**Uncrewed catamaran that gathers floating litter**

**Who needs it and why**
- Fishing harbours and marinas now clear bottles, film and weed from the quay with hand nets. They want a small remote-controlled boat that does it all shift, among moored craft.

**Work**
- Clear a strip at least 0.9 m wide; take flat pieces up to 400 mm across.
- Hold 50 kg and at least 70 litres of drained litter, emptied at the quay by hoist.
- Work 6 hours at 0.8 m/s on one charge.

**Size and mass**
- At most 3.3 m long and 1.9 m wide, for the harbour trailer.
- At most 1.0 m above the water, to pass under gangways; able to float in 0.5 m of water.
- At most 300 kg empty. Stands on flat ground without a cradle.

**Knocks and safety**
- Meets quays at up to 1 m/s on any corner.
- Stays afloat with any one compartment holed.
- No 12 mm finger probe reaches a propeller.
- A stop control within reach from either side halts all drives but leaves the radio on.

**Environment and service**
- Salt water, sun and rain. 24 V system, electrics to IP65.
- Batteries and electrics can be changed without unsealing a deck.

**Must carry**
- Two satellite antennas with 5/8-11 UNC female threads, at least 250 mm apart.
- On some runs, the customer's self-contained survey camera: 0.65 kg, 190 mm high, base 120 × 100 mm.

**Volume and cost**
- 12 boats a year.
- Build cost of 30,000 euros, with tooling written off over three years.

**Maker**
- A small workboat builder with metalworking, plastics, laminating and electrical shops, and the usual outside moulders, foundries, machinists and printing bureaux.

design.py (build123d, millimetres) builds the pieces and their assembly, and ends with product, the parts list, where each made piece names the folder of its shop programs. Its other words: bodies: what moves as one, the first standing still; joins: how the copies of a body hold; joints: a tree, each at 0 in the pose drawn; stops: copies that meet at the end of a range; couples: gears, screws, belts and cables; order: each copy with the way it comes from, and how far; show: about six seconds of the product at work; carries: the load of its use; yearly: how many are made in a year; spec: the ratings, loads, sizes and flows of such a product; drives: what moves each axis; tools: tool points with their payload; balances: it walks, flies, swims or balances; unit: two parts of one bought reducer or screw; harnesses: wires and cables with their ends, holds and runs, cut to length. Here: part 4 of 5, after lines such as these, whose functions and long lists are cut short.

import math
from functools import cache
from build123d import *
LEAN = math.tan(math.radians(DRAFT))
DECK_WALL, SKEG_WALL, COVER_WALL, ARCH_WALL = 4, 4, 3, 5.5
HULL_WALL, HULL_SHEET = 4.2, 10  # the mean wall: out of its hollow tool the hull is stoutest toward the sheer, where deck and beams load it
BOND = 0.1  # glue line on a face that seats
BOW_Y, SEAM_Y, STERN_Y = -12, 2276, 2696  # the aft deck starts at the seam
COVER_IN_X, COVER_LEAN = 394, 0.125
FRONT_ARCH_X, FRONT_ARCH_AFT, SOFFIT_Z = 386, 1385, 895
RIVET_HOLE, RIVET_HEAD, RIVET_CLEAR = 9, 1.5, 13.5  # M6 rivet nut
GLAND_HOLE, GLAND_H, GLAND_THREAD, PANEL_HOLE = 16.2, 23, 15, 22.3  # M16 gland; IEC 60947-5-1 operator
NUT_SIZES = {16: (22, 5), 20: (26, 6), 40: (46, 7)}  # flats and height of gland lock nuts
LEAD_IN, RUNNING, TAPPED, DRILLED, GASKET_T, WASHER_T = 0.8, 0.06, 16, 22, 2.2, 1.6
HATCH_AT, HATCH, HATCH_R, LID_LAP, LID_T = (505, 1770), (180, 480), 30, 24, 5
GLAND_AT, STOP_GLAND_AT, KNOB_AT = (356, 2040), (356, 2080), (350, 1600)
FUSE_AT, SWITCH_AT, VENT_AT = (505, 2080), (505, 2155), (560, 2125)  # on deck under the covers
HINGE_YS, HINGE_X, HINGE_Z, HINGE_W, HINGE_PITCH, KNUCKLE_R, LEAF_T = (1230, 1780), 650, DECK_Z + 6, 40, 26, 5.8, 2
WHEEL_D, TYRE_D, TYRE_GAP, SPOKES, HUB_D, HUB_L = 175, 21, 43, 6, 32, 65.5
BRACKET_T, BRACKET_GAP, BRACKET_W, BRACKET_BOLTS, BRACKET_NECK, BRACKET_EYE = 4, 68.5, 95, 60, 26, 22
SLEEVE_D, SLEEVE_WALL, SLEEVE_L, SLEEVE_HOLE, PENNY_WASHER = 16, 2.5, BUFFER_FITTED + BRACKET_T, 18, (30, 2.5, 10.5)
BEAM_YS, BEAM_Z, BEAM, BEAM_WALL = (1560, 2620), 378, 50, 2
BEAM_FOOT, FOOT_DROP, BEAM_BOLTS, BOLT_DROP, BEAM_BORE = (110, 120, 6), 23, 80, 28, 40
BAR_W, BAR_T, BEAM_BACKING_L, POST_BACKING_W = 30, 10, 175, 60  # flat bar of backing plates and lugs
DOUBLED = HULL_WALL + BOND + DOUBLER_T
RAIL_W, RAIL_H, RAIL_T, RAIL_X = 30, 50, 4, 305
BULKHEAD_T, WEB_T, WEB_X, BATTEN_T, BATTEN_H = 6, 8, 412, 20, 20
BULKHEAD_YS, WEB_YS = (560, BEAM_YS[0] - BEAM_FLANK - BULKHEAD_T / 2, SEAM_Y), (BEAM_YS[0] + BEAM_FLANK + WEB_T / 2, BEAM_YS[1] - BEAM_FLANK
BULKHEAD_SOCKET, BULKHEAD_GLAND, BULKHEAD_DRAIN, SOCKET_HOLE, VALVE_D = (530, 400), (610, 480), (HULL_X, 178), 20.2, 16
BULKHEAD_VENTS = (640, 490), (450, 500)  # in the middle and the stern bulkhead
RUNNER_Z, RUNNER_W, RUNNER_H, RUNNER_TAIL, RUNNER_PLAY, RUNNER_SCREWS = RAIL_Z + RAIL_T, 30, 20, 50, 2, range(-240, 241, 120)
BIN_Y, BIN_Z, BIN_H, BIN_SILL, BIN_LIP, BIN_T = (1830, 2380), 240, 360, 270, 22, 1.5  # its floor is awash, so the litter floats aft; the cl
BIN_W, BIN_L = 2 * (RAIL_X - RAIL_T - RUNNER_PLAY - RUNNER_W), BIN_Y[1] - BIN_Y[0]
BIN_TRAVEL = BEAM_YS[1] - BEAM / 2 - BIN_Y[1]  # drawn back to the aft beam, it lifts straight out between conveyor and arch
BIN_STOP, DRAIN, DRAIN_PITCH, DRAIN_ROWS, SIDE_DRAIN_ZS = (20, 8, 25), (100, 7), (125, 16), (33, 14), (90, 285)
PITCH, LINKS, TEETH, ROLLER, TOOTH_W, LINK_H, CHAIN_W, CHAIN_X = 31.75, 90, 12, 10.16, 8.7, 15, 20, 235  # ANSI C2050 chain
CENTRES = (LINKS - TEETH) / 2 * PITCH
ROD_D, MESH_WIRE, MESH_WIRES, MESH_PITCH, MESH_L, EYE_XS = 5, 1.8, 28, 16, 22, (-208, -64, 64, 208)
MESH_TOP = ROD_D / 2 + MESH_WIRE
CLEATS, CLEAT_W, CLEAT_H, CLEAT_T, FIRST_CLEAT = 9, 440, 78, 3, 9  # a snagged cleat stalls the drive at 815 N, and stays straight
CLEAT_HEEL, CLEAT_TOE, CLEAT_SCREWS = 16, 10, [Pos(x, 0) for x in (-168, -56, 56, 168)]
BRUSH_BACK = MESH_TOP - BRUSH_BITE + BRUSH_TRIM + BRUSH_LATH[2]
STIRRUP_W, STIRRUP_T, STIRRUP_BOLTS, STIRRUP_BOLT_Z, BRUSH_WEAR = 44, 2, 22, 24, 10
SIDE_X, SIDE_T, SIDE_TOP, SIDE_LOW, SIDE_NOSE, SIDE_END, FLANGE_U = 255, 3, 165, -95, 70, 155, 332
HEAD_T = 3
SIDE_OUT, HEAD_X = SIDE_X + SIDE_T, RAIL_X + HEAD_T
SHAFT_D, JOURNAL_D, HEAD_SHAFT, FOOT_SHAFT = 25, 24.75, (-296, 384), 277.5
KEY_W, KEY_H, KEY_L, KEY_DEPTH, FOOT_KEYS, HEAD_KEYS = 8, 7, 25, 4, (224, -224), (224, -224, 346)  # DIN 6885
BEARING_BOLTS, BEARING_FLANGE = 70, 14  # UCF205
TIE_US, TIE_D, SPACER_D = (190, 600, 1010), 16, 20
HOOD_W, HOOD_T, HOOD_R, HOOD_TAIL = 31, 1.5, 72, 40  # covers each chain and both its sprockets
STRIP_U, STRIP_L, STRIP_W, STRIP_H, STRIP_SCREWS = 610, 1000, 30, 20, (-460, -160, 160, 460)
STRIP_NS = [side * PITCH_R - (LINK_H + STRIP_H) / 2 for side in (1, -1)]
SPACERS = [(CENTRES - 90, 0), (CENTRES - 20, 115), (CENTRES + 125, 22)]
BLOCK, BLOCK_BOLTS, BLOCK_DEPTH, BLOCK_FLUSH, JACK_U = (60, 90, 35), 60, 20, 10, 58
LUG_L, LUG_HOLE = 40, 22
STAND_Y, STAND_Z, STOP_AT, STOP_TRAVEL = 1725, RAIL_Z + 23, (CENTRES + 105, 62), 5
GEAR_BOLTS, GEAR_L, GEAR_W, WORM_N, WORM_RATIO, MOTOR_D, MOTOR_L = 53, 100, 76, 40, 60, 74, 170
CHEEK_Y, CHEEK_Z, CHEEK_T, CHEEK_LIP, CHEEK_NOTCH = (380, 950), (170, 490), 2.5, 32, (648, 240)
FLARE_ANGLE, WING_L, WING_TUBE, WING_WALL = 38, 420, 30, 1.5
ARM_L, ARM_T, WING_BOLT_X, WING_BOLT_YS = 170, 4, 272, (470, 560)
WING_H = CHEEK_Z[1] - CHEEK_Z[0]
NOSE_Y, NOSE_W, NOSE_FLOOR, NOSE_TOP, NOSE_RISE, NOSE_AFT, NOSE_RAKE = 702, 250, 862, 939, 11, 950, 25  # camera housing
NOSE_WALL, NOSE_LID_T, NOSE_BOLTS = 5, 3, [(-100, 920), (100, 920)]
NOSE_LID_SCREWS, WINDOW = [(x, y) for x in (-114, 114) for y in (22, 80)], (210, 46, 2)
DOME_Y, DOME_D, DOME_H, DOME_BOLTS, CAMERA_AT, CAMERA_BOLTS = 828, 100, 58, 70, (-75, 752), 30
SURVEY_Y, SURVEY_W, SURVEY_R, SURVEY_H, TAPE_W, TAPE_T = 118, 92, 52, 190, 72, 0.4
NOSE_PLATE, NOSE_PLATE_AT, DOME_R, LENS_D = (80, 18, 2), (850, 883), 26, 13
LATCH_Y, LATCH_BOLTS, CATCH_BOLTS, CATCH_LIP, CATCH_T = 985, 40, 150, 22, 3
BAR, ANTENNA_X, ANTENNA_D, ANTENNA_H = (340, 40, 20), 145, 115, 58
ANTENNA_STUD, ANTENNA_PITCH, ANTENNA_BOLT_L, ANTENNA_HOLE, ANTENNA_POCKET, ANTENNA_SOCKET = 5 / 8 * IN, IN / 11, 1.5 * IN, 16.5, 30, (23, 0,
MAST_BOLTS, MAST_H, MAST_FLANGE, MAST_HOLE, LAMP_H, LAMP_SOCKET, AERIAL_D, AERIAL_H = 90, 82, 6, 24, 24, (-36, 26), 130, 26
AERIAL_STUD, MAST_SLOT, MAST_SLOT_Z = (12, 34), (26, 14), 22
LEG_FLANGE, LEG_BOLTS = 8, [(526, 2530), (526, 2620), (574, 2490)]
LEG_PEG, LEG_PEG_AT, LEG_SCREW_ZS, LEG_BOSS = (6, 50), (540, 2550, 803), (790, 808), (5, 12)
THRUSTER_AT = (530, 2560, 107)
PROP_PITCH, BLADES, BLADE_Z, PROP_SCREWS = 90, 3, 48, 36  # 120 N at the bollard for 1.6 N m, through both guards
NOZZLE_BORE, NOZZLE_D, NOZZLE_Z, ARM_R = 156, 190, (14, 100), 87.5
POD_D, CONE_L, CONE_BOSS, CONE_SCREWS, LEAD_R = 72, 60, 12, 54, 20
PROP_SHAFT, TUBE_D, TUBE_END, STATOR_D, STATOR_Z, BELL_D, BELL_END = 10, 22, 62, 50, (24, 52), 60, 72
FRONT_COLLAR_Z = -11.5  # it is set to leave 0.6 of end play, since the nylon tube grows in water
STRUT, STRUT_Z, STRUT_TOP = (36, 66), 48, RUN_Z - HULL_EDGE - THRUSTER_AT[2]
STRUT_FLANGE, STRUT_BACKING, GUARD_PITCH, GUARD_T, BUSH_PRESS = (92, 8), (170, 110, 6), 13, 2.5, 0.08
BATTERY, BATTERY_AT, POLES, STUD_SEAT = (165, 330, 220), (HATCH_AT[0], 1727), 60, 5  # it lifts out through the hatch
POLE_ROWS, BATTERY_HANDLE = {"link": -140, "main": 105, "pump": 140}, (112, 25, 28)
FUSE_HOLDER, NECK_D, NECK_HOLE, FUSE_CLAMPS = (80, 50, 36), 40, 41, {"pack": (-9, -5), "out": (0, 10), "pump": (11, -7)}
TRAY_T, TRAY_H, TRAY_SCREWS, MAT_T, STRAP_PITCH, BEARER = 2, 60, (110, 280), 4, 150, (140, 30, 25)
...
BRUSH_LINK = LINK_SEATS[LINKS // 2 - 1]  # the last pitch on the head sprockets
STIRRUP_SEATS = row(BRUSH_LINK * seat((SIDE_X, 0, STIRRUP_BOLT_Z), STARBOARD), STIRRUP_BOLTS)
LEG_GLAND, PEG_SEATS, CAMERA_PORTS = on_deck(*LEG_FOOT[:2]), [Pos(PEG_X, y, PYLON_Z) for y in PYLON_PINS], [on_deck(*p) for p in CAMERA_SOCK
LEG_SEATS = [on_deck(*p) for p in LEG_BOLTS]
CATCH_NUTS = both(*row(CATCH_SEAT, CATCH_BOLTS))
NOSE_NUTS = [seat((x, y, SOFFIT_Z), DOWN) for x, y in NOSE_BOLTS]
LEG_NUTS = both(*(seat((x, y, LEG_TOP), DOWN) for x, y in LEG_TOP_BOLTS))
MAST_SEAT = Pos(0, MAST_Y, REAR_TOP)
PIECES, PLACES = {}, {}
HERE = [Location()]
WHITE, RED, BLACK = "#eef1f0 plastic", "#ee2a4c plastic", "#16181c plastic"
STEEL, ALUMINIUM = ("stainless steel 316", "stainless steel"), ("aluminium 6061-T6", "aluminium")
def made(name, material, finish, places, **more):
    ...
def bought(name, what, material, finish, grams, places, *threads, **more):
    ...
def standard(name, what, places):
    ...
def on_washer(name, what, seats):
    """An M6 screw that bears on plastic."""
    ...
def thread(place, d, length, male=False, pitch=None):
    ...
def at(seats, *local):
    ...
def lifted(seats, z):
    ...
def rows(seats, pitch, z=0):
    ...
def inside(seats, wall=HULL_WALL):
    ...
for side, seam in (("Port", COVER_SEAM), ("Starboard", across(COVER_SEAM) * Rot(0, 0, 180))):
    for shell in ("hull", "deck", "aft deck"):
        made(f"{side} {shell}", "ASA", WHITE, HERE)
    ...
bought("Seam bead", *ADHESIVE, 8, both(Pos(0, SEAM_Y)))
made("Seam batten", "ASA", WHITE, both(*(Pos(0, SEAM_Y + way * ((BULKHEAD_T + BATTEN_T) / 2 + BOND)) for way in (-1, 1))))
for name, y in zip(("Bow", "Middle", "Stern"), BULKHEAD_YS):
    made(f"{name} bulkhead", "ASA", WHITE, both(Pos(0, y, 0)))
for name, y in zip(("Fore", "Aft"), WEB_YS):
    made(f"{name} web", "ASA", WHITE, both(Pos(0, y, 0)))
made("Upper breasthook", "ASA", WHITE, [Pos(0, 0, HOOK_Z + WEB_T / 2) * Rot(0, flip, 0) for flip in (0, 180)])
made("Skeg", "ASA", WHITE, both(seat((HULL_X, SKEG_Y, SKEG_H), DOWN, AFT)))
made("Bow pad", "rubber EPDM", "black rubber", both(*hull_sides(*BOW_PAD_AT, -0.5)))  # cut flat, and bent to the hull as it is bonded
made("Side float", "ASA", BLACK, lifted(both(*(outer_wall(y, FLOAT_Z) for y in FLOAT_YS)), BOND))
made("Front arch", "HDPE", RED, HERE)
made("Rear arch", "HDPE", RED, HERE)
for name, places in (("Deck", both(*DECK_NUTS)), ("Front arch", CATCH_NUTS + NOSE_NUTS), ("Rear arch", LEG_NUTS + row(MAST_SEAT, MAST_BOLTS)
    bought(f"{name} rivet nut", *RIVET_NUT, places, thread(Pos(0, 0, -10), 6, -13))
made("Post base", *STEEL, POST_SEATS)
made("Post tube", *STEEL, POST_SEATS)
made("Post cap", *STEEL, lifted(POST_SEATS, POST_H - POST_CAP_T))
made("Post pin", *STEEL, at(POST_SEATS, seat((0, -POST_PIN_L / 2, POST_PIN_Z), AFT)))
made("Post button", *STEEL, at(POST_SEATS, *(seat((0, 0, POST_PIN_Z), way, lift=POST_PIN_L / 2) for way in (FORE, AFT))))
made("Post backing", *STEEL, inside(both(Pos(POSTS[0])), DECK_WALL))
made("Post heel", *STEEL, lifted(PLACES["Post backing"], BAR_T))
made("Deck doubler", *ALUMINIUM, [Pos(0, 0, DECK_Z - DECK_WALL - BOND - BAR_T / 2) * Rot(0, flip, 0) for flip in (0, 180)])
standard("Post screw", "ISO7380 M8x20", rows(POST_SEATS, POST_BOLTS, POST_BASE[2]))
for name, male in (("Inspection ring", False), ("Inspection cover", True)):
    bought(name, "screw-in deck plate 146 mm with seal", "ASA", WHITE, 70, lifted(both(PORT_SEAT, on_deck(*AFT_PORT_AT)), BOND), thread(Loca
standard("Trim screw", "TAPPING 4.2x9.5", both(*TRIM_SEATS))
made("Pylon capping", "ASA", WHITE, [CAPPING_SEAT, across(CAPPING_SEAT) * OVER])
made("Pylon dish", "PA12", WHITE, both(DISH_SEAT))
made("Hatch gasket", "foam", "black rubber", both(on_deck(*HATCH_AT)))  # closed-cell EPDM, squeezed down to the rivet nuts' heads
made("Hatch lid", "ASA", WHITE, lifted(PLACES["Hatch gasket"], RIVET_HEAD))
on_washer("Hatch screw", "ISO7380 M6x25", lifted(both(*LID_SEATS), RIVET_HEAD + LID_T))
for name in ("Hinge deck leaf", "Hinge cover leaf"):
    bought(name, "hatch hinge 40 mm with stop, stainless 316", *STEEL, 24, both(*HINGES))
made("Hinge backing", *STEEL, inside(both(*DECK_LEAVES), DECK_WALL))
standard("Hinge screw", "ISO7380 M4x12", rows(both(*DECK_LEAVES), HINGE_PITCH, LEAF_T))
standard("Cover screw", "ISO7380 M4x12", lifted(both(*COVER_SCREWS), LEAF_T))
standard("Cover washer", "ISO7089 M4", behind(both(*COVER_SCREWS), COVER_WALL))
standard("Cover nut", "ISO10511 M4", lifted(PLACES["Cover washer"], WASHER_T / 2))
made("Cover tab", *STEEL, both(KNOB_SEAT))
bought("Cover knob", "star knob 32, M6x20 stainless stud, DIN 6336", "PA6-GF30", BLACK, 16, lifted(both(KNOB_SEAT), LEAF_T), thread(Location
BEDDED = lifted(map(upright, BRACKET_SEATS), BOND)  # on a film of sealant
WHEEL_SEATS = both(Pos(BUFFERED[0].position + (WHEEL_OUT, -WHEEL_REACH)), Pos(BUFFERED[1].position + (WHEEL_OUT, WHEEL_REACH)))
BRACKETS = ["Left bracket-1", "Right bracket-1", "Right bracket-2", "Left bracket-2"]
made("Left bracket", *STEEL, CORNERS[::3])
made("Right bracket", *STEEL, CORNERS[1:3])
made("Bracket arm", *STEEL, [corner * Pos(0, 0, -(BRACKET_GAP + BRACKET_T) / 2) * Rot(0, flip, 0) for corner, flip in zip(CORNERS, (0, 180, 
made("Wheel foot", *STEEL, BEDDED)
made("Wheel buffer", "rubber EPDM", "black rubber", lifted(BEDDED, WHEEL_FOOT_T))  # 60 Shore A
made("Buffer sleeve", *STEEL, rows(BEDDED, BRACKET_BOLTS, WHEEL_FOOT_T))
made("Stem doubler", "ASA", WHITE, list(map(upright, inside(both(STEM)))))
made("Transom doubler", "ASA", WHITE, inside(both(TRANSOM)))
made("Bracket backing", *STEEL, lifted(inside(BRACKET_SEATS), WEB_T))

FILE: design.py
standard("Bracket washer", "ISO7093 M10", lifted(PLACES["Buffer sleeve"], SLEEVE_L))
standard("Bracket bolt", "ISO4017 M10x55", lifted(PLACES["Bracket washer"], PENNY_WASHER[1]))
made("Guide wheel", "PA12", BLACK, WHEEL_SEATS)
bought("Tyre", "solid ring tyre 175 x 21", "rubber EPDM", "#a9ab9c rubber", 200, at(WHEEL_SEATS, Pos(0, 0, TYRE_GAP / 2), OVER * Pos(0, 0, TYRE_GAP / 2)))
bought("Wheel bush", "flanged plain bush 16 x 18 x 12, flange 24, plastic", "acetal (POM)", "dark grey plastic", 1.3, at(WHEEL_SEATS, Pos(0, 0, HUB_L / 2), OVER * Pos(0, 0, HUB_L / 2)))
made("Wheel pin", *STEEL, lifted(WHEEL_SEATS, -BRACKET_GAP / 2))
standard("Wheel screw", "ISO7380 M8x16", lifted(at(WHEEL_SEATS, Location(), OVER), BRACKET_GAP / 2 + BRACKET_T))

made("Beam", *STEEL, [Pos(0, y, BEAM_Z) for y in BEAM_YS])
made("Beam foot", *STEEL, both(*at(BEAM_SEATS, Rot(0, 0, 90))))
for name, place in zip(("Fore", "Aft", "Shelf"), (*BEAM_PADS, SHELF_SEAT)):
    made(f"{name} doubler", "ASA", WHITE, list(map(upright, inside(both(place)))))
made("Beam backing", *STEEL, inside(both(*BEAM_BARS), DOUBLED))
made("Shelf backing", *STEEL, inside(both(SHELF_SEAT), DOUBLED))
SEAL_SEAT = BEAM_SEATS[0] * Pos(0, 0, SEAL_FITTED / 2 - HULL_WALL - BOND)
for name, material, layer in (("Beam seal", ("rubber EPDM", "black rubber"), 0), ("Seal flange", STEEL, -1), ("Seal plate", STEEL, 1)):
    place = SEAL_SEAT * Pos(0, 0, layer * (SEAL_FITTED + SEAL_PLATE_T) / 2)
    made(name, *material, [place, across(place) * OVER])
standard("Seal screw", "ISO7380 M4x20", behind(both(SEAL_SEAT), SEAL_FITTED / 2 + SEAL_PLATE_T))
standard("Beam bolt", "ISO4017 M10x30", rows(both(*BEAM_BARS), BEAM_BOLTS, BEAM_FOOT[2]))
made("Bin stop", *STEEL, both(Pos(RAIL_X - RAIL_W + BIN_STOP[0] / 2, BIN_Y[0] - BIN_STOP[1] / 2, RUNNER_Z)))
bought("Bin pin", "detent pin 8 x 30 with ring, stainless", *STEEL, 22, [BIN_PIN])
made("Bin body", *STEEL, [BIN])
made("Bin front", *STEEL, [Pos(0, BIN_Y[0], BIN_Z)])
made("Bin back", *STEEL, [Pos(0, BIN_Y[1], BIN_Z) * Rot(0, 0, 180)])
made("Bin handle", *STEEL, [*row(BIN, BIN_W + BIN_LIP, BIN_H + BIN_T), seat((0, BIN_Y[1] + BIN_LIP / 2, BIN_Z + BIN_H + BIN_T), x=AFT)])
made("Bin runner", "HDPE", BLACK, both(RUNNER))
standard("Runner screw", "TAPPING 4.8x25", at(both(RUNNER), *(Pos(y, 0, BIN_T) for y in RUNNER_SCREWS)))
made("Shelf", *STEEL, both(SHELF))
standard("Shelf bolt", "ISO4017 M10x25", rows(both(SHELF_SEAT), BEAM_BOLTS, BRACKET_T))
standard("Lug bolt", "ISO4017 M10x16", behind(both(SHELF), BRACKET_T))
made("Stand bar", *STEEL, behind(both(STAND), RAIL_T + HEAD_T))
standard("Stand bolt", "ISO4017 M10x20", both(*STAND_BOLTS))

HEAD, FOOT_AXLE = on_side(CENTRES, 0, 0), on_side(0, 0, 0)
JACK = CONVEYOR * seat((SIDE_OUT + LUG_HOLE, JACK_U, 0), AFT)
BEARING_SEATS, BLOCK_SEATS = both(on_side(CENTRES, 0)), at(both(on_side(0, 0)), Rot(0, 0, 90))
made("Lug", *STEEL, both(SHELF, JACK))
made("Chain hood", *STEEL, row(CONVEYOR, HOOD_W - 2 * SIDE_X))
standard("Jack screw", "ISO4017 M10x60", lifted(both(JACK), BLOCK[0] / 2 + 60 - JACK_U))
standard("Jack nut", "ISO4035 M10", lifted(both(JACK), BAR_T))
made("Tie bar", *STEEL, [on_side(u, 0, -SIDE_X) for u in TIE_US])
standard("Tie screw", "ISO7380 M8x16", both(*(on_side(u, 0) for u in TIE_US)))
made("Spacer", *STEEL, both(*(on_side(*p) for p in SPACERS)))
standard("Spacer screw", "ISO7380 M8x16", behind(PLACES["Spacer"], SIDE_T))
standard("Head plate screw", "ISO7380 M8x16", lifted(PLACES["Spacer"], HEAD_X - SIDE_OUT))
made("Wear strip", "HDPE", BLACK, both(*(on_side(STRIP_U, n, SIDE_X) for n in STRIP_NS)))
standard("Strip screw", "TAPPING 4.8x25", at(PLACES["Wear strip"], *(Pos(u, 0, SIDE_T) for u in STRIP_SCREWS)))
made("Foot block", "acetal (POM)", BLACK, at(both(on_side(0, 0)), OVER))
standard("Block washer", "ISO7089 M8", rows(BLOCK_SEATS, BLOCK_BOLTS, BLOCK[2]))
standard("Block nut", "ISO10511 M8", lifted(PLACES["Block washer"], WASHER_T))
standard("Block bolt", "ISO4017 M8x50", behind(rows(BLOCK_SEATS, BLOCK_BOLTS), SIDE_T))
BEARING = "flanged bearing unit UCF205, shaft 25, bolts 70 apart, stainless, sealed"
bought("Bearing housing", BEARING, *STEEL, 745, BEARING_SEATS)
bought("Bearing ring", BEARING, *STEEL, 86, BEARING_SEATS, thread(RING_SCREW, 6, 4.3))
standard("Ring screw", "ISO4026 M6x6", lifted(at(BEARING_SEATS, RING_SCREW), 6))
standard("Bearing nut", "ISO10511 M10", [p for s in BEARING_SEATS for p in square(s, BEARING_BOLTS, BEARING_FLANGE)])
standard("Bearing bolt", "ISO4017 M10x30", behind(PLACES["Bearing nut"], BEARING_FLANGE + SIDE_T))
made("Head shaft", *STEEL, [HEAD])
made("Foot shaft", *STEEL, [FOOT_AXLE])
bought("Key", "parallel key DIN6885 A 8 x 7 x 25, stainless", *STEEL, 10,
       [axle * seat((SHAFT_D / 2 - KEY_DEPTH, 0, z), PORT, UP) for axle, keys in ((FOOT_AXLE, FOOT_KEYS), (HEAD, HEAD_KEYS)) for z in keys])
bought("Sprocket", "sprocket for C2050 chain, 12 teeth, bore 25, keyway 8, stainless", *STEEL, 1100,
       [p for u in (0, CENTRES) for p in both(on_side(u, 0, CHAIN_X) * OVER)], thread(SPROCKET_SCREW, 6, 13.5))
standard("Sprocket screw", "ISO4026 M6x12", lifted(at(PLACES["Sprocket"], SPROCKET_SCREW), 12))
BELT = "chain-driven eye-link mesh belt 490 wide, 90 hinged pitches on C2050 chain, with 9 tapped slats, stainless 316"
bought("Mesh belt", BELT, *STEEL, 18000, [CONVEYOR], *(thread(p, 5, -MESH_TOP - ROD_D / 2) for p in lifted(at(CLEAT_LINKS, *CLEAT_SCREWS), MESH_TOP)))
made("Cleat", *STEEL, lifted(at([CONVEYOR], *CLEAT_LINKS), MESH_TOP))
standard("Cleat screw", "ISO7380 M5x10", lifted(at(PLACES["Cleat"], *CLEAT_SCREWS), CLEAT_T))
made("Brush stirrup", *STEEL, [CONVEYOR * BRUSH_LINK])
bought("Brush", "lath brush 440 x 25 x 20, two rows of 0.5 mm nylon bristles, trim 120", "PA6", BLACK, 360, lifted(PLACES["Brush stirrup"], BRUSH_BACK))
standard("Brush screw", "TAPPING 4.8x16", lifted(at(PLACES["Brush"], *CLEAT_SCREWS), STIRRUP_T))
standard("Stirrup screw", "ISO7380 M6x16", both(*at([CONVEYOR], *STIRRUP_SEATS)))
standard("Stirrup washer", "ISO7089 M6", behind(PLACES["Stirrup screw"], SIDE_T + STIRRUP_T))
standard("Stirrup nut", "ISO10511 M6", lifted(PLACES["Stirrup washer"], WASHER_T))
made("Drive plate", *STEEL, [on_side(0, 0, RAIL_X)])
made("Stop plate", *STEEL, [on_side(0, 0, -HEAD_X)])
GEARBOX = on_side(CENTRES, 0, HEAD_X)
GEAR_MOTOR = "motor 24 V 200 W 1800 rpm with worm gearbox 60:1, 25 N m, hollow shaft 25, IP67"
bought("Reducer case", GEAR_MOTOR, "aluminium A380", "grey paint", 1500, [GEARBOX], *(thread(p, 6, 14) for p in square(Location(), GEAR_BOLTS)))
bought("Worm wheel", GEAR_MOTOR, "phosphor bronze", "brass", 750, [GEARBOX])
bought("Motor stator", GEAR_MOTOR, "steel", "black paint", 1500, [GEARBOX * WORM_SEAT])
bought("Armature", GEAR_MOTOR, "steel", "steel", 1200, [GEARBOX * WORM_SEAT])
standard("Reducer screw", "ISO4762 M6x12", behind(square(GEARBOX, GEAR_BOLTS), HEAD_T))
STOP = "emergency stop button 22 mm, 40 mm head, twist release, 1 NC, short body with lead, IP67"
STOP_SEATS = both(on_side(*STOP_AT, HEAD_X))  # one to each side, in series
bought("Stop switch", STOP, "PA6", "yellow plastic", 30, STOP_SEATS, thread(Location(), 22, -18, True, 1.5))
bought("Stop button", STOP, "PA6", RED, 14, STOP_SEATS)

WINGS = at(both(WING), Pos(WING_L / 2, 0, 0))
made("Wing rail", *STEEL, at(WINGS, *(Rot(0, 0, turn) * Pos(0, (WING_TUBE - WING_H) / 2, WING_TUBE / 2) for turn in (0, 180))))
made("Wing stile", *STEEL, at(WINGS, *(Rot(0, 0, turn) * Pos(0, (WING_TUBE - WING_L) / 2, WING_TUBE / 2) for turn in (90, 270))))
made("Wing mesh", *STEEL, WINGS)
made("Wing arm", *STEEL, both(*(seat(WING.position + (0, 0, way * (WING_H + ARM_T) / 2), AFT) for way in (-1, 1))))
standard("Wing screw", "ISO7380 M6x16", both(*(seat((WING_BOLT_X, y, z), way, lift=ARM_T) for y in WING_BOLT_YS for z, way in zip(CHEEK_Z, (DOWN, UP)))))
standard("Wing lock nut", "ISO10511 M6", behind(PLACES["Wing screw"], ARM_T + CHEEK_T))

standard("Arch peg", "ISO4762 M6x20", lifted(both(*PEG_SEATS), RIVET_HEAD))
made("Catch strip", *STEEL, both(CATCH))
standard("Catch screw", "ISO7380 M6x25", lifted(CATCH_NUTS, RIVET_HEAD + CATCH_T))
bought("Latch", "toggle latch clamp with hook rod, 200 long, stainless 316, 2500 N", *STEEL, 240, both(LATCH))
standard("Latch screw", "ISO7380 M6x20", rows(both(LATCH_SEAT), LATCH_BOLTS, RIVET_HEAD + LEAF_T))
made("Camera housing", "PA12", BLACK, HERE)
on_washer("Housing screw", "ISO4762 M6x55", lifted(NOSE_NUTS, SOFFIT_Z - NOSE_FLOOR))
made("Housing lid", "acrylic", BLACK, [NOSE_LID])
standard("Lid screw", "TAPPING 4.2x16", at([NOSE_LID], *(Pos(*p, NOSE_LID_T) for p in NOSE_LID_SCREWS)))
made("Window", "acrylic", "clear", [WINDOW_SEAT])
made("Housing plate", "ASA", WHITE, both(seat((NOSE_W / 2, *NOSE_PLATE_AT), PORT)))
bought("Front camera", "network camera, PoE 3 W, IP67", "aluminium", "black paint", 140, [CAMERA_SEAT], *(thread(p, 4, 10) for p in row(Location(), CAMERA_BOLTS)))
DOME_CAMERA = "network dome camera 100 mm, PoE 5 W, IP67"
bought("Dome camera", DOME_CAMERA, "aluminium", "white paint", 380, [DOME_SEAT], *(thread(p, 4, 10) for p in row(Location(), DOME_BOLTS)))
bought("Dome", DOME_CAMERA, "PC", BLACK, 40, lifted([DOME_SEAT], DOME_H))
standard("Camera screw", "ISO7380 M4x12", behind(row(DOME_SEAT, DOME_BOLTS) + row(CAMERA_SEAT, CAMERA_BOLTS), NOSE_WALL))
bought("Survey camera", "self-contained survey camera in a floating case", "PC", "#4a3a34 plastic", 650, [NOSE_LID * Pos(0, SURVEY_Y, NOSE_LID_T)])
bought("Tape", "self-adhesive cloth tape 72 mm", "fabric", "#dcb27c plastic", 12, [NOSE_LID], flexible=True)
on_washer("Leg bolt", "ISO4017 M6x25", lifted(both(*LEG_SEATS), LEG_FLANGE))
on_washer("Leg screw", "ISO4762 M6x30", lifted(LEG_NUTS, RIVET_HEAD + LEG_FLANGE))
standard("Leg trim screw", "TAPPING 4.2x13", both(*LEG_TRIM))
bought("Leg peg", "dowel pin 6 x 50, stainless", *STEEL, 11, both(seat(LEG_PEG_AT, PORT)))
BAR_TOP = MAST_SEAT * Pos(0, 0, RIVET_HEAD + BAR[2])
made("Antenna pad", "foam", "black rubber", [MAST_SEAT])
made("Antenna bar", *ALUMINIUM, lifted([MAST_SEAT], RIVET_HEAD))
bought("Antenna", "GNSS survey antenna 115 mm, 5/8-11 thread, SMA socket at the side", "ASA", WHITE, 280,
       [place * Rot(0, 0, turn) for place, turn in zip(row(BAR_TOP, -2 * ANTENNA_X), (130, 50))], thread(Location(), ANTENNA_STUD, BAR[2], pitch=ANTENNA_PITCH))
bought("Antenna bolt", "hexagon bolt 5/8-11 UNC x 1 1/2, stainless", *STEEL, 90, behind(row(BAR_TOP, -2 * ANTENNA_X), BAR[2]), thread(Location(), ANTENNA_STUD, -ANTENNA_BOLT_L, True, ANTENNA_PITCH))
made("Mast", "PA12", WHITE, [BAR_TOP])
on_washer("Mast bolt", "ISO4017 M6x50", row(BAR_TOP, MAST_BOLTS, MAST_FLANGE))
bought("Lamp", "all-round LED ring lamp 24 V 3 W, IP67, M8 socket", "PC", WHITE, 160, lifted([BAR_TOP], MAST_H), *(thread(p, 6, 14) for p in row(Location(), MAST_BOLTS)))
on_washer("Lamp bolt", "ISO4017 M6x20", behind(row(BAR_TOP, MAST_BOLTS, MAST_H), MAST_FLANGE))
bought("Radio aerial", "stud-mounted LTE and 2.4 GHz puck antenna 130 mm with coax lead, IP67", "ASA", WHITE, 240, lifted([BAR_TOP], MAST_H + LAMP_H),
       thread(Location(), AERIAL_STUD[0], -AERIAL_STUD[1], True, 1.75))
standard("Aerial nut", "ISO4035 M12", behind(PLACES["Lamp"], 0))

SHIFTS = [Location(), Pos(-2 * THRUSTER_AT[0], 0, 0)]
THRUSTERS = at(SHIFTS, THRUSTER)
OUTRUNNER = "frameless brushless outrunner, flooded, 9 teeth, 12 canned magnets, 24 V 500 W, 2400 rpm, 1.6 N m"
made("Nozzle", "PA12", BLACK, THRUSTERS)
made("Thruster base", "PA12", BLACK, THRUSTERS)
made("Nose cone", "PA12", BLACK, THRUSTERS)
made("Port propeller", "PA12", BLACK, THRUSTERS[:1])
made("Starboard propeller", "PA12", BLACK, THRUSTERS[1:])
made("Propeller shaft", *STEEL, THRUSTERS)
bought("Thruster stator", OUTRUNNER, "steel and copper, potted in epoxy", "green plastic", 310, THRUSTERS)
bought("Thruster rotor", OUTRUNNER, *STEEL, 380, THRUSTERS, *(thread(p, 4, -8.9) for p in row(Location(), PROP_SCREWS, BELL_END)))

bought("Thruster bush", "flanged plain bush 10 x 12 x 10, flange 18, for use under water", "PPS-GF40", "dark grey plastic", 0.7, at(THRUSTERS, OVER, Pos(0, 0, TUBE_END)))
bought("Shaft collar", "shaft collar DIN 705 A 10, stainless", *STEEL, 17, at(THRUSTERS, Pos(0, 0, FRONT_COLLAR_Z), Pos(0, 0, BELL_END)), thread(COLLAR_SCREW, 6, 5))
standard("Collar screw", "ISO4026 M6x6", lifted(at(PLACES["Shaft collar"], COLLAR_SCREW), 6))
standard("Propeller screw", "ISO7380 M4x12", rows(THRUSTERS, PROP_SCREWS, BELL_END + 4))
standard("Arm screw", "TAPPING 4.2x32", at(THRUSTERS, *(p * OVER for p in PolarLocations(ARM_R, 4, 45))))
standard("Cone screw", "TAPPING 4.2x25", behind(rows(THRUSTERS, CONE_SCREWS), CONE_BOSS))
made("Strut backing", *STEEL, at(THRUSTERS, seat((0, STRUT_TOP + HULL_WALL + BOND, STRUT_Z), AFT)))
on_washer("Strut bolt", "ISO4017 M6x25", behind(at(SHIFTS, *STRUT_SEATS), STRUT_FLANGE[1]))

TRAYS = row(Pos(0, BATTERY_AT[1]), -2 * BATTERY_AT[0], FLOOR_Z + BEARER[2])
made("Bearer", "ASA", WHITE, at(TRAYS, *(Pos(0, side * TRAY_SCREWS[1] / 2, -BEARER[2]) for side in (-1, 1))))
made("Battery tray", "aluminium 5052-H32", "aluminium", TRAYS)
standard("Tray screw", "TAPPING 4.2x16", rows(PLACES["Bearer"], TRAY_SCREWS[0], BEARER[2] + TRAY_T))
made("Battery mat", "rubber EPDM", "black rubber", lifted(TRAYS, TRAY_T))
bought("Battery", "LiFePO4 battery 25.6 V 80 Ah with protection (BMS), thermistor, 50 A fuse, three pairs of M8 studs and lifting handle", "ABS", "#23406a plastic", 18000, lifted(TRAYS, TRAY_T + MAT_T))
bought("Battery strap", "webbing strap 25 mm with cam buckle", "fabric", "black", 70, at(TRAYS, Pos(0, -STRAP_PITCH / 2), Pos(0, STRAP_PITCH / 2)))
# The way that the wire leaves each stud, by (pack, pole, row); pole -1 is plus
POLE_WAYS = {(k, pole, pair): AFT if pair == "pump" else (pole, 0, 0) for k in (1, 2) for pair in POLE_ROWS for pole in (-1, 1)} | {(1, 1, "link"): (-1, -1, 0), (2, -1, "link"): (1, -1, 0)}
bought("Terminal boot", "insulating boot for an M8 stud and its lug, push-on", "rubber EPDM", "black rubber", 5,
       [PLACES["Battery"][k - 1] * seat((pole * POLES / 2, POLE_ROWS[pair], BATTERY[2]), x=way) for (k, pole, pair), way in POLE_WAYS.items()])
bought("Bilge pump", "automatic bilge pump 24 V 24 W with level switch and alarm contact", "ABS", "#2a5fb0 plastic", 260, both(Pos(*PUMP_AT, FLOOR_Z)))
SCUPPER = "through-hull fitting with 12 mm hose tail and duckbill non-return valve"
bought("Skin fitting", SCUPPER, "ASA", WHITE, 12, lifted(both(OUTLET_SEAT), BOND))
bought("Outlet valve", SCUPPER, "rubber NBR", "black rubber", 3, lifted(PLACES["Skin fitting"], 4))
DRAIN_SEAT, WALL_GLAND, WALL_SOCKET = (seat((x, SEAM_Y, z), way, lift=BULKHEAD_T / 2) for (x, z), way in ((BULKHEAD_DRAIN, FORE), (BULKHEAD_GLAND, AFT), (BULKHEAD_SOCKET, AFT)))
# It lets a leak in the stern bay through to the pump and its alarm, 3 litres a minute at most, and nothing back
bought("Drain valve", "duckbill non-return valve for a 16 mm hole", "rubber NBR", "black rubber", 4, both(DRAIN_SEAT))
made("Ledge", "ASA", WHITE, row(Pos(0, *tuple(LEDGE_SEAT.position)[1:]), -2 * BATTERY_AT[0]))
made("Thwart", "ASA", WHITE, both(THWART_SEAT))
made("Panel", *ALUMINIUM, [PANEL_SEAT])
made("Computer panel", *ALUMINIUM, [COMPUTER_SEAT])
standard("Panel screw", "TAPPING 4.2x19", at([PANEL_SEAT, COMPUTER_SEAT], *GridLocations(*PANEL_SCREWS, 2, 2)))
made("Electrics box", "PA12", BLACK, [PANEL_SEAT])
made("Box gasket", "foam", "black rubber", lifted([PANEL_SEAT], BOX[2]))
made("Box lid", "acrylic", "clear", lifted([PANEL_SEAT], BOX[2] + RIVET_HEAD))
standard("Box screw", "TAPPING 4.2x19", behind(at([PANEL_SEAT], *map(Pos, BOX_SCREWS)), PANEL[2]))
standard("Box lid screw", "TAPPING 4.2x19", lifted(at(PLACES["Box lid"], *map(Pos, BOX_SCREWS)), LID_T))
for name, what, material, finish, grams in (
        ("Contactor", "sealed DC contactor 100 A, coil 24 V 4 W", "PA6", BLACK, 220),
        ("Fuse box", "blade fuse box 32 V 100 A with minus bar: switched fuses 25, 25 and 15 A, standing fuse 3 A", "PA6", BLACK, 230),
        ("Thruster controller", "sensorless brushless speed controller 24 V 40 A, reversing", "aluminium", "blue paint", 170),
        ("Conveyor controller", "brushed motor speed controller 24 V 25 A, reversing, with current limit", "aluminium", "aluminium", 150)):
    bought(name, what, material, finish, grams, at([PANEL_SEAT], *UNIT_SEATS[name]))
bought("Computer", "navigation computer 24 V 20 W, IP67, with twin RTK receiver, radio, two PoE ports, alarm input and protected lamp output", "aluminium", "dark grey paint", 700, [COMPUTER_SEAT])
standard("Unit screw", "ISO7380 M4x8", lifted(at([PANEL_SEAT], *UNIT_SCREWS), EAR_T))
standard("Computer screw", "ISO7380 M4x8", lifted(at([COMPUTER_SEAT], *COMPUTER_SCREWS), EAR_T))
made("Bus link", "copper", "tin", at(at(PLACES["Contactor"], *STUDS["Contactor"][1]), Pos(LINK_L / 2, 0, STUD_SEAT)))
bought("Standoff", "hexagon standoff M3 x 10, male and female", "brass", "nickel", 2, at([PANEL_SEAT], *BOARD_POSTS), thread(Location(), 3, -6, male=True), thread(Pos(0, 0, STANDOFF), 3, -7))
made("Control board", "FR4", "green plastic", [PANEL_SEAT * Pos(*BOARD_AT, STANDOFF)])
standard("Board screw", "ISO7380 M3x6", lifted(PLACES["Standoff"], STANDOFF + BOARD[2]))
ISOLATOR, (SWITCH_SEAT, SOCKET_SEAT) = "battery isolator switch 32 V 100 A with key and moulded-in 25 mm2 leads, IP67", both(on_deck(*SWITCH_AT))
bought("Isolator", ISOLATOR, "PA6", BLACK, 150, [SWITCH_SEAT], thread(Location(), 22, 14, True, 1.5))
bought("Isolator key", ISOLATOR, "PA6", RED, 10, [SWITCH_SEAT])
for name, (d, places) in STUDS.items():
    PIECES[name]["threads"] += [thread(p, d, STUD_L, male=True) for p in lifted(places, STUD_SEAT)]
for name, size in (("Pole nut", 8), ("Terminal nut", 6)):
    standard(name, f"ISO10511 M{size}", [p for host, (d, places) in STUDS.items() if d == size for p in lifted(at(PLACES[host], *places), STUD_SEAT + RING_T)])
bought("Charge socket", "capped charging socket, 2 poles, 32 V 30 A, IP67, with leads", "PA6", BLACK, 45, [SOCKET_SEAT], thread(Location(), 22, -18, True, 1.5))
bought("Panel nut", "panel nut M22 x 1.5, nylon", "PA6", BLACK, 2, [SWITCH_SEAT, *behind([SOCKET_SEAT], DECK_WALL), *behind(STOP_SEATS, HEAD_T)], thread(Location(), 22, 6, pitch=1.5))

LOCK_NUTS = {16: ("Gland nut", 1.5, {}), 20: ("Socket nut", 2, {}), NECK_D: ("Neck nut", 6, {})}  # by thread: name, grams, and the seat of each fitting's nut


def in_wall(wall, *seats):
    return [(place, wall) for place in seats]


def through_wall(name, what, material, finish, grams, d, *places):
    """A fitting with a lock nut behind the wall. places: (seat, wall)."""
    bought(name, what, material, finish, grams, [place for place, _ in places], thread(Location(), d, -GLAND_THREAD, True, 1.5))
    LOCK_NUTS[d][2].update({f"{name}-{k}": behind([place], wall)[0] for k, (place, wall) in enumerate(places, 1)})


GLAND = ("cable gland M16 x 1.5, long thread, cable 4.5 to 10 mm, nylon, IP68", "PA6", BLACK, 7, 16)
through_wall("Thruster gland", *GLAND, *in_wall(HULL_WALL + BOND, *at(SHIFTS, STRUT_GLAND * OVER)))
through_wall("Motor gland", *GLAND, (on_deck(*GLAND_AT), DECK_WALL))
through_wall("Stop gland", *GLAND, *in_wall(DECK_WALL, on_deck(*STOP_GLAND_AT), across(on_deck(*GLAND_AT))))
through_wall("Mast gland", "multiple cable gland M16 x 1.5, long thread, with four-hole sealing insert for cables of 2.5 to 3 mm, nylon, IP68", *GLAND[1:],
             (*behind([across(LEG_GLAND)], DECK_WALL), DECK_WALL), (across(WALL_GLAND), BULKHEAD_T))  # tightened through the aft inspection cover
through_wall("Blanking plug", "blanking plug M16 x 1.5 with seal, nylon, IP68", "PA6", BLACK, 3, 16, (LEG_GLAND, DECK_WALL), (WALL_GLAND, BULKHEAD_T))
# Each battery bay breathes through the deck, under the cover, and the bays fore and aft of it through their bulkheads
through_wall("Vent", "pressure-equalising vent M16 x 1.5 with PTFE membrane and seal, 12 litres a minute at 7 kPa, IP68", "PA6", BLACK, 5, 16, *in_wall(DECK_WALL, *both(on_deck(*VENT_AT))),
             *in_wall(BULKHEAD_T, *(p for (x, z), y in zip(BULKHEAD_VENTS, BULKHEAD_YS[1:]) for p in both(seat((x, y, z), AFT, lift=BULKHEAD_T / 2)))))
through_wall("Camera socket", "panel socket M12, X-coded, with network lead, IP68", *STEEL, 25, 16, *in_wall(DECK_WALL, *map(across, CAMERA_PORTS)))
through_wall("Thruster socket", "panel socket M23, 3 poles, 28 A, with moulded-in lead, IP68", *STEEL, 60, 20, *in_wall(BULKHEAD_T, *both(WALL_SOCKET)))
for name, what, grams in (("Signal socket", "M12, 4 poles, 4 A", 20), ("Drive socket", "M23, 3 poles, 28 A", 60), ("Main socket", "M40, 2 poles, 100 A, 25 mm2", 150)):
    through_wall(name, f"keyed panel socket {what}, with moulded-in wires, IP68", *STEEL, grams, SOCKET_SIZES[name][0],
                 *((PANEL_SEAT * BOX_SEATS[way], BOX_WALL) for way, (kind, *_) in BOX_SOCKETS.items() if kind == name))
for name, amps, side in (("Main fuse", 60, 1), ("Charge fuse", 30, -1)):
    through_wall(name, f"rear-fed fuse holder 32 V with sealed cap and common feed, fuses {amps} A and 3 A, IP67", "PA6", BLACK, 110, NECK_D, (on_deck(side * FUSE_AT[0], FUSE_AT[1]), DECK_WALL))
for d, (name, grams, seats) in LOCK_NUTS.items():
    bought(name, f"gland lock nut M{d} x 1.5, nylon", "PA6", BLACK, grams, list(seats.values()), thread(Location(), d, NUT_SIZES[d][1], pitch=1.5))
# Each cable's tie: the piece that its mount is bonded to, and its seat
MOUNTS = {"port stop": ("Port hull-1", *inside([tunnel_wall(STOP_GLAND_AT[1], 435) * Rot(0, 0, 90)])), "port alarm": ("Port hull-1", *inside([outer_wall(2020, 330) * Rot(0, 0, 90)])),
          "starboard wall": ("Starboard hull-1", *inside([across(tunnel_wall(2090, 415))])), "mast": ("Starboard deck-1", *inside([across(on_deck(620, 2130)) * Rot(0, 0, 90)], DECK_WALL))}
for name, x, way in (("main plus", 395, DOWN), ("main minus", 615, DOWN), ("crossing thruster", 358, UP), ("crossing data", 383, UP), ("crossing stop", 408, UP), ("starboard stop", -358, UP),
                     ("starboard thruster", -383, UP), ("starboard alarm", -408, UP), ("charge minus", -405, DOWN), ("charge plus", -615, DOWN), ("computer", -605, UP),
                     ("port pump", 590, AFT), ("starboard pump", -450, AFT)):
    MOUNTS[name] = f"Thwart-{1 + (x < 0)}", seat((x, *tuple(THWART_SEAT.position)[1:]), way, *((UP, THWART[0] / 2) if way == AFT else (AFT, THWART[1] / 2)))
bought("Tie mount", "cable tie mount 20 x 20", "ABS", WHITE, 1.5, [place for _, place in MOUNTS.values()])


def every(*names):
    return [f"{name}-{k + 1}" for name in names for k in range(len(PLACES[name]))]


def lot(k, lots, *names):
    """The copies that belong to sub-assembly k of so many."""
    return [copy for name in names for copy in every(name)[k * len(PLACES[name]) // lots:(k + 1) * len(PLACES[name]) // lots]]


def placed(name, piece):
    return [place * piece for place in PLACES[name]]


def frame_of(copy):
    name, number = copy.rsplit("-", 1)
    return Plane(PLACES[name][int(number) - 1])


# ---------------------------------------------------------------- joins

SIDES = ("Port", "Starboard")
FRAMES = ("Bow bulkhead", "Middle bulkhead", "Stern bulkhead", "Fore web", "Aft web")
DOUBLERS = ("Stem doubler", "Transom doubler", "Fore doubler", "Aft doubler", "Shelf doubler")


def joined(kind, host, copies):
    return [[copy, host, kind] for copy in copies]


def paired(kind, host, *names):
    return [join for k, copy in enumerate(every(host)) for join in joined(kind, copy, lot(k, len(PLACES[host]), *names))]


# Welds are TIG. Glue is methacrylate, but epoxy on the stators, contact adhesive under mats and pads, and sealant on skin fittings, deck plates, box and window.
# Whatever is bolted to a hull or deck is bedded on sealant, and machine screws without a lock nut are set with locking thread sealant
JOINS = [*paired("weld", "Post tube", "Post base", "Post cap", "Post pin"), *paired("weld", "Post pin", "Post button"), *paired("weld", "Post backing", "Post heel"),
         *paired("weld", "Bin body", "Bin front", "Bin back"), *([*pair, "weld"] for pair in zip(every("Bin handle"), every("Bin body", "Bin body", "Bin back"))),
         *paired("weld", "Wing mesh", "Wing rail", "Wing stile"),
         *([f"Wing arm-{arm}", f"Wing rail-{rail}", "weld"] for arm, rail in enumerate((2, 1, 3, 4), 1)), *([*pair, "weld"] for pair in zip(every("Bracket arm"), BRACKETS)),
         *paired("press", "Guide wheel", "Wheel bush"), *paired("press", "Thruster base", "Thruster bush"), *paired("press", "Thruster rotor", "Propeller shaft"),
         *paired("glue", "Thruster base", "Thruster stator"), *paired("glue", "Electrics box", "Panel"), *paired("glue", "Stern bulkhead", "Seam batten", "Drain valve"),
         *paired("glue", "Stem doubler", "Upper breasthook"), *paired("glue", "Upper breasthook", "Bow bulkhead", "Post heel"),
         *paired("crimp", "Front arch", "Front arch rivet nut"), *paired("crimp", "Rear arch", "Rear arch rivet nut"),
         *paired("tie", "Battery", "Battery strap"), *paired("tie", "Battery tray", "Battery strap"), *paired("clamp", "Battery", "Terminal boot"),
         *paired("glue", "Battery tray", "Battery mat"), *paired("glue", "Camera housing", "Window", "Housing plate"), *paired("glue", "Tape", "Survey camera", "Housing lid")]
for k, side in enumerate(SIDES):
    JOINS += joined("glue", f"{side} hull-1", every(f"{side} sheer bead", f"{side} foam", f"{side} stem block") + lot(
        k, 2, *FRAMES, *DOUBLERS, "Upper breasthook", "Skeg", "Side float", "Bow pad", "Strut backing", "Bearer", "Thwart", "Bilge pump"))  # of the pump only its snap-on strainer is bonded
    JOINS += [[*pair, "glue"] for pair in zip(lot(k, 2, "Bracket backing", "Ledge", "Deck doubler", "Beam backing"),
                                              lot(k, 2, "Stem doubler", "Transom doubler", "Middle bulkhead", "Aft web", "Middle bulkhead", "Fore web", "Aft web"))]
    JOINS += joined("glue", f"Fore doubler-{k + 1}", lot(2 * k, 4, "Beam backing") + lot(k, 2, "Middle bulkhead", "Fore web"))
    JOINS += joined("glue", f"Aft doubler-{k + 1}", lot(2 * k + 1, 4, "Beam backing") + lot(k, 2, "Aft web")) + joined("glue", f"Shelf doubler-{k + 1}", lot(k, 2, "Shelf backing"))
    JOINS += joined("glue", f"{side} stem block-1", lot(k, 2, "Stem doubler", "Upper breasthook"))
    for n, shell in enumerate((f"{side} deck-1", f"{side} aft deck-1")):
        JOINS += joined("glue", shell, [f"{side} sheer bead-1", *lot(k, 2, "Seam bead", "Stern bulkhead"), *lot(2 * k + n, 4, "Seam batten", "Inspection ring")])
    JOINS += joined("glue", f"{side} deck-1", every(f"{side} band", f"{side} rim trim") + lot(
        k, 2, "Bow bulkhead", "Middle bulkhead", "Fore web", "Post backing", "Hinge backing", "Skin fitting", "Pylon capping", "Pylon dish"))
    JOINS += joined("glue", f"{side} cover-1", every(f"{side} cover trim"))
    JOINS += joined("glue", f"{side} aft deck-1", lot(k, 2, "Deck doubler")) + joined("glue", f"{side} leg-1", lot(k, 2, "Leg peg"))
    JOINS += joined("crimp", f"{side} deck-1", lot(k, 2, "Deck rivet nut")) + joined("press", f"{side} hull-1", lot(k, 2, "Beam seal"))
    JOINS += joined("weld", f"{side} rail-1", every("Beam") + lot(k, 2, "Bin stop")) + [[*pair, "weld"] for pair in zip(lot(k, 2, "Beam foot"), every("Beam"))]
    JOINS += joined("weld", f"{side} side plate-1", [f"{side} cheek-1", *lot(k, 2, "Lug", "Chain hood")]) + joined("weld", every("Drive plate", "Stop plate")[k], lot(k, 2, "Stand bar"))
    JOINS += [[rail, stile, "weld"] for rail in lot(k, 2, "Wing rail") for stile in lot(k, 2, "Wing stile")]
MOUNT_HOSTS = dict(zip(every("Tie mount"), (host for host, _ in MOUNTS.values())))
JOINS += [[*pair, "glue"] for pair in MOUNT_HOSTS.items()]


# ---------------------------------------------------------------- bodies and joints

BODIES, JOINTS = {"boat": ["Port hull-1"]}, []
COVER_SWING = 90 + math.degrees(math.atan(COVER_LEAN))
BIN_PIN_OUT = 3 * RUNNER_H
WHEELS = [f"{side.lower()} {end} wheel" for side in SIDES for end in ("bow", "stern")]


def moving(name, copies, place, kind="hinge", **more):
    BODIES[name] = copies
    JOINTS.append({"name": name, "type": kind, "on": "boat", "moves": name, "at": list(place.position), "axis": list(Plane(place).z_dir), **more})


moving("head shaft", [*every("Head shaft", "Bearing ring", "Ring screw", "Worm wheel"), *lot(1, 2, "Sprocket", "Sprocket screw"), *every("Key")[2:]], HEAD * OVER)
moving("foot shaft", ["Foot shaft-1", *lot(0, 2, "Sprocket", "Sprocket screw"), *every("Key")[:2]], FOOT_AXLE * OVER)

moving("armature", ["Armature-1"], GEARBOX * WORM_SEAT)
for k, name in enumerate(WHEELS):
    moving(name, lot(k, 4, "Guide wheel", "Tyre", "Wheel bush"), WHEEL_SEATS[k])
for k, side in enumerate(SIDES):
    name = side.lower()
    moving(f"{name} propeller", [f"{side} propeller-1", *lot(k, 2, "Thruster rotor", "Propeller shaft", "Shaft collar", "Collar screw", "Propeller screw")], THRUSTERS[k])
    moving(f"{name} knob", lot(k, 2, "Cover knob"), PLACES["Cover knob"][k], "screw", pitch=1, range=[0, 8 * 360], comes_out=True)
    moving(f"{name} cover", [*every(f"{side} cover", f"{side} cover trim"), *lot(k, 2, "Hinge cover leaf", "Cover tab", "Cover screw", "Cover washer", "Cover nut")], both(HINGES[0])[k] * seat((0, 0, 0), AFT),
           range=[0, COVER_SWING], after={f"{name} knob": 8 * 360}, holds_by="hand")
    moving(f"{name} stop button", lot(k, 2, "Stop button"), STOP_SEATS[k] * OVER, "slide", range=[0, STOP_TRAVEL])
moving("bin pin", ["Bin pin-1"], BIN_PIN, "slide", range=[0, BIN_PIN_OUT], comes_out=True)
moving("bin", every("Bin body", "Bin front", "Bin back", "Bin handle", "Bin runner", "Runner screw"), seat((0, BIN.position.Y, RUNNER_Z), AFT), "slide",
       range=[0, BIN_TRAVEL], lifts_off=True, after={"bin pin": BIN_PIN_OUT})
moving("isolator key", ["Isolator key-1"], SWITCH_SEAT, range=[0, 90], holds_by=["Isolator key-1", "Isolator-1"])


# ---------------------------------------------------------------- order of assembly


def put(copies, way=UP, travel=100):
    return {"put": copies, "from": list(way), "travel": travel}


def laid_on(name):
    """A self-adhesive band, pressed on along its length."""
    return {"put": every(name), "in_place": "wound"}


def fit(copies, travel=60, sense=1):
    """Steps that bring each copy in along its own axis, like copies together."""
    steps = {}
    for copy in copies:
        steps.setdefault((copy.rsplit("-", 1)[0], tuple(round(v, 6) for v in frame_of(copy).z_dir * sense)), []).append(copy)
    return [put(names, way, travel) for (_, way), names in steps.items()]


def built(name, steps, way=UP, travel=100):
    """A sub-assembly, built aside and then brought in."""
    return [{"group": name, "steps": steps}, put([f"@{name}"], way, travel)]


def sealed(*fittings):
    nuts = {copy: nut for name, _, seats in LOCK_NUTS.values() for copy, nut in zip(seats, every(name))}
    return fit([*fittings, *(nuts[copy] for copy in fittings)])


def with_mounts(shell):
    return [put([shell]), *fit([mount for mount, host in MOUNT_HOSTS.items() if host == shell])]


def hull_steps(k):
    wall = [put(lot(k, 2, "Stern bulkhead")), *(put([batten], way) for batten, way in zip(lot(k, 2, "Seam batten"), (FORE, AFT))),
            *fit(lot(k, 2, "Drain valve")), *sealed(f"Thruster socket-{k + 1}", f"Vent-{k + 5}", ("Blanking plug-2", "Mast gland-2")[k])]
    return [*with_mounts(f"{SIDES[k]} hull-1"), *fit(lot(k, 2, "Skeg", "Bow pad", *DOUBLERS, "Beam backing", "Shelf backing", "Bracket backing", "Strut backing")),
            *fit(lot(k, 2, "Bearer", "Bilge pump")), *fit(lot(k, 2, "Bow bulkhead", "Middle bulkhead", "Fore web", "Aft web", "Ledge"), 400), *sealed(f"Vent-{k + 3}"),
            *built(f"thwart {k + 1}", with_mounts(f"Thwart-{k + 1}"), UP, 200),
            put(lot(k, 2, "Upper breasthook"), UP, 200), {"put": every(f"{SIDES[k]} stem block"), "in_place": "poured"}, *built(f"stern bulkhead {k + 1}", wall, UP, 400)]


def thruster_steps(k):
    rotor = [*fit(lot(k, 2, "Thruster rotor")), *fit(lot(k, 2, "Propeller shaft"), 100), *fit(lot(2 * k + 1, 4, "Shaft collar", "Collar screw")),
             *fit([f"{SIDES[k]} propeller-1", *lot(k, 2, "Propeller screw")], 100)]
    steps = [*fit(lot(k, 2, "Thruster base", "Thruster bush", "Thruster stator")), *built(f"rotor {k + 1}", rotor, AFT),
             *fit(lot(2 * k, 4, "Shaft collar"), sense=-1), *fit(lot(2 * k, 4, "Collar screw")), *fit(lot(k, 2, "Nose cone"), sense=-1), *fit(lot(k, 2, "Cone screw")),
             *fit(lot(k, 2, "Nozzle", "Arm screw"), 100)]
    return [*sealed(f"Thruster gland-{k + 1}"), *built(f"thruster {k + 1}", steps, DOWN),
            *({"put": lot(k, 2, name), "path": [[0, 0, -25.1], [0, 150, 0]]} for name in ("Strut bolt washer", "Strut bolt"))]


def post_steps(k):
    return [*built(f"post {k + 1}", fit(lot(k, 4, "Post base", "Post tube", "Post cap", "Post pin", "Post button"), 120)), *fit(lot(k, 4, "Post screw"))]


def deck_steps(k):
    fittings = ([put(every("Isolator"), DOWN), *fit(["Panel nut-1", "Isolator key-1"]), *sealed("Motor gland-1", "Stop gland-1", "Vent-1", "Main fuse-1")],
                [*fit(["Charge socket-1", "Panel nut-2"]), *sealed("Stop gland-2", "Vent-2", "Charge fuse-1", *every("Camera socket"))])
    deck = [*with_mounts(f"{SIDES[k]} deck-1"), *built(f"heel {k + 1}", fit(lot(k, 2, "Post backing", "Post heel")), DOWN), laid_on(f"{SIDES[k]} rim trim"),
            put(lot(k, 2, "Pylon capping"), (STARBOARD, PORT)[k]), {"put": lot(k, 2, "Pylon dish"), "path": [list(frame_of(f"Pylon dish-{k + 1}").z_dir * -10), [0, 0, -350]]},
            *fit(lot(k, 2, "Deck rivet nut", "Hinge backing", "Skin fitting", "Outlet valve", "Trim screw") + lot(2 * k, 4, "Inspection ring")), *post_steps(2 * k), *fittings[k]]
    aft_deck = [put([f"{SIDES[k]} aft deck-1"]), put(lot(k, 2, "Deck doubler"), DOWN), *fit(lot(2 * k + 1, 4, "Inspection ring")), *post_steps(2 * k + 1),
                *sealed(("Blanking plug-1", "Mast gland-1")[k])]
    return [{"put": every(f"{SIDES[k]} foam"), "in_place": "poured"}, *built(f"deck {k + 1}", deck, UP, 200), *built(f"aft deck {k + 1}", aft_deck),
            *({"put": copies, "in_place": "poured"} for copies in (every(f"{SIDES[k]} sheer bead"), lot(k, 2, "Seam bead")))]


def side_steps(k):
    out, within = ((PORT, STARBOARD), (STARBOARD, PORT))[k]
    return [put([f"{SIDES[k]} side plate-1"]), put([f"{SIDES[k]} cheek-1", *lot(k, 2, "Chain hood")], within), put(lot(k, 2, "Lug"), out), put(lot(k, 2, "Wear strip"), within),
            put(lot(k, 2, "Foot block"), out), put(lot(k, 2, "Bearing housing", "Bearing ring"), out),
            *fit(lot(k, 2, "Strip screw", "Block bolt", "Block washer", "Block nut", "Bearing bolt", "Bearing nut", "Jack nut", "Jack screw", "Spacer", "Spacer screw"))]


def axle_steps(k):
    return [put([every("Foot shaft", "Head shaft")[k]]), *fit(every("Key")[2 * k:2 * k + 2]), *fit(lot(k, 2, "Sprocket"), 200, -1), *fit(lot(k, 2, "Sprocket screw"))]


def conveyor_steps():
    drive, stop = ([put([plate]), *fit(lot(k, 2, "Stand bar")), put(lot(k, 2, "Stop switch", "Stop button"), out), *fit([f"Panel nut-{k + 3}"])]
                   for k, (plate, out) in enumerate((("Drive plate-1", PORT), ("Stop plate-1", STARBOARD))))
    drive += [put(every("Reducer case", "Worm wheel", "Motor stator", "Armature"), PORT), *fit(every("Reducer screw"))]
    brush = [put(["Brush stirrup-1"]), *fit(["Brush-1"], sense=-1), *fit(every("Brush screw"))]
    return [*side_steps(0), put(every("Tie bar"), STARBOARD), *fit(lot(0, 2, "Tie screw")),
            *built("foot axle", axle_steps(0), STARBOARD), *built("head axle", axle_steps(1), STARBOARD, 160), *built("starboard side", side_steps(1), STARBOARD),
            *fit(lot(1, 2, "Tie screw")), *fit([*every("Ring screw"), "Key-5"], 20), *built("drive", drive, PORT), *built("stop", stop, STARBOARD), *fit(every("Head plate screw")),
            {"put": every("Mesh belt"), "in_place": "wound"}, *fit(every("Cleat", "Cleat screw"), 150),  # led round open and closed with a rod
            *built("brush", brush, frame_of("Brush-1").z_dir), *fit(every("Stirrup screw", "Stirrup washer", "Stirrup nut"), 25)]


def wing_steps(k):
    frame = [*fit(lot(k, 2, "Wing rail", "Wing stile")), *fit(lot(k, 2, "Wing mesh"), sense=-1), *(put([arm], way) for arm, way in zip(lot(k, 2, "Wing arm"), (DOWN, UP)))]
    return [*built(f"wing {k + 1}", frame, FORE, 700), *fit(lot(k, 2, "Wing screw", "Wing lock nut"))]


def wheel_steps(k):
    way = (FORE, AFT)[k % 2]
    return [*fit(lot(k, 4, "Wheel foot", "Wheel buffer", "Buffer sleeve"), 150),
            *built(f"bracket {k + 1}", [put([BRACKETS[k]]), put(lot(k, 4, "Bracket arm"), DOWN)], Plane(BEDDED[k]).z_dir, 150), *fit(lot(k, 4, "Bracket washer", "Bracket bolt")),
            *built(f"wheel {k + 1}", fit(lot(k, 4, "Guide wheel", "Tyre", "Wheel bush", "Wheel pin"), 80), way, 150), *fit(lot(k, 4, "Wheel screw"))]


def front_arch_steps():
    housing = [*fit(every("Camera housing", "Window", "Housing plate", "Front camera"), 100), put(every("Dome camera", "Dome"), DOWN), *fit(every("Camera screw", "Housing lid", "Lid screw"), 140)]
    return [*fit(every("Front arch", "Front arch rivet nut")), put(every("Catch strip"), DOWN), *fit(every("Catch screw")),
            *built("cameras", housing, FORE, 200), *fit(every("Housing screw washer", "Housing screw"))]


def rear_arch_steps():
    return [*fit(every("Rear arch", "Rear arch rivet nut")), put(every("Port leg", "Starboard leg"), DOWN), *fit(every("Leg screw washer", "Leg screw"), 200),
            *fit(every("Leg peg", "Leg trim screw", "Antenna pad")), *built("antennas", fit(every("Antenna bar", "Antenna", "Antenna bolt"))),
            *fit(every("Mast", "Mast bolt washer", "Mast bolt"), 50), *built("mast head", fit(every("Lamp", "Radio aerial", "Aerial nut"))), *fit(every("Lamp bolt washer", "Lamp bolt"), 50)]


def beam_gland_steps(k):
    """Its layers go on to the cables sideways under the hatch, and slide along them into the bore."""
    out = 1 - 2 * k
    layers = [put(lot(k, 2, "Beam seal")), *fit(lot(k, 2, "Seal plate"), sense=out), *fit(lot(k, 2, "Seal flange"), sense=-out), *fit(lot(k, 2, "Seal screw"))]
    return [{"group": f"beam gland {k + 1}", "steps": layers}, {"put": [f"@beam gland {k + 1}"], "path": [[40 * out, 0, 40 * LEAN], [60 * out, 15, 70], [0, 0, 200]]}]


def electrics_steps():
    """All of it goes in through the hatches of the closed hulls, and comes out the same way. The box is wired and shut on the bench."""
    walls = [put(["Electrics box-1"]), *sealed(*every(*SOCKET_SIZES))]
    box = [*fit(every("Panel", *PANEL_UNITS, "Unit screw", "Bus link", "Standoff", "Control board", "Board screw"), 100), *built("box walls", walls),
           *fit(every("Box screw", "Terminal nut", "Box gasket", "Box lid", "Box lid screw"), 100)]
    return [*fit(every("Battery"), 450), {"put": every("Battery strap"), "in_place": "tied"}, *fit(every("Pole nut"), 220), *beam_gland_steps(0), *beam_gland_steps(1),
            *fit(every("Terminal boot"), 220), *built("box", box, UP, 200), *built("computer", fit(every("Computer panel", "Computer", "Computer screw")), UP, 200),
            *fit(every("Panel screw"), 200)]


def cover_steps(k):
    out, within = ((PORT, STARBOARD), (STARBOARD, PORT))[k]
    cover = [put([f"{SIDES[k]} cover-1"]), laid_on(f"{SIDES[k]} cover trim"), *(put(lot(n, 4, "Hinge deck leaf", "Hinge cover leaf"), out) for n in (2 * k, 2 * k + 1)), put(lot(k, 2, "Cover tab"), within),
             *fit(lot(k, 2, "Cover screw", "Cover washer", "Cover nut"))]
    return [*built(f"cover {k + 1}", cover, (0.3 * out[0], 0, 1), 400), *fit(lot(k, 2, "Hinge screw", "Cover knob"))]


FRAME_STEPS = [put(every("Beam")), put(lot(0, 2, "Beam foot"), PORT), put(lot(1, 2, "Beam foot"), STARBOARD), *fit(every("Port rail", "Starboard rail", "Bin stop"))]
BIN_STEPS = [put(["Bin body-1"]), put(["Bin front-1"], FORE), put(["Bin back-1"], AFT), put(every("Bin handle")), *fit(every("Bin runner"), sense=-1), *fit(every("Runner screw"))]
ORDER = [*hull_steps(0), *built("cross frame", FRAME_STEPS, STARBOARD), *built("starboard hull", hull_steps(1), STARBOARD), *fit(every("Beam bolt")),
         put(every("Shelf"), DOWN, 400), *fit(every("Shelf bolt")), *thruster_steps(0), *thruster_steps(1),
         *fit(every("Battery tray", "Tray screw", "Battery mat"), 400),
         *deck_steps(0), *deck_steps(1), put(["Port band-1"], PORT), put(["Starboard band-1"], STARBOARD), *fit(every("Side float")),
         *built("conveyor", [*conveyor_steps(), *wing_steps(0), *wing_steps(1)], UP, 900), *fit(every("Lug bolt", "Stand bolt")),
         *(step for k in range(4) for step in wheel_steps(k)),
         *fit(every("Arch peg")), *built("front arch", front_arch_steps()), *fit(every("Latch", "Latch screw")), *built("rear arch", rear_arch_steps()),
         *({"put": lot(k, 2, name), "path": [[0, 0, 30], [x, 0, 0]]} for name in ("Leg bolt washer", "Leg bolt") for k, x in enumerate((-120, 120))),
         *electrics_steps(), *fit(every("Inspection cover", "Hatch gasket", "Hatch lid", "Hatch screw washer", "Hatch screw")), *cover_steps(0), *cover_steps(1),
         {"group": "bin", "steps": BIN_STEPS}, {"put": ["@bin"], "path": [[0, BIN_TRAVEL - 2, 0], [0, 0, 900]]},
         *fit(every("Bin pin", "Survey camera")), laid_on("Tape")]


# 25.6 V, 53 A: two packs in parallel, each fused at 50 A -> sleeved lead -> 60 A main fuse on the port deck -> isolator -> plug -> fuse box -> contactor -> switched fuses
#   25 A fuses -> thruster controllers -> thrusters, 19.5 A each, sensorless, by 3 x 4 with a plug at the box and at each stern bulkhead
#   15 A fuse -> conveyor controller -> gear motor, 10 A, by a plug and 2 x 2.5 through the port deck; the worm needs no brake
#     the controller's current limit of 20 A caps the head shaft's torque at its peak of 50 N m
# 25.6 V, 1.5 A: isolator -> standing 3 A fuse -> control board -> contactor coil through both stop buttons in series; computer -> lamp, cameras, antennas
# 25.6 V, 1 A: each pack -> 3 A fuse on its deck -> the automatic pump in its hull, with the isolator on or off; their alarms go to board and computer
# 5 V, 0.1 A: the board's converter -> its microcontroller, which sends the three speed commands

HARNESSES = []
ON_BENCH, BATTERIES_IN, PANELS_IN = "Terminal nut-6", "Pole nut-12", "Panel screw-8"


def end(copy, by, point, out=UP, along=PORT, **more):
    """A plug or terminal, given in the copy's own frame."""
    socket = Plane(frame_of(copy).location * seat(point, out, along))
    return {"on": copy, "by": by, "at": list(socket.origin), "out": list(socket.z_dir), "row": list(socket.x_dir), **more}


def plug(ref):
    return {"board": "Control board-1", "ref": ref, "keyed": "by the colour of its housing"}
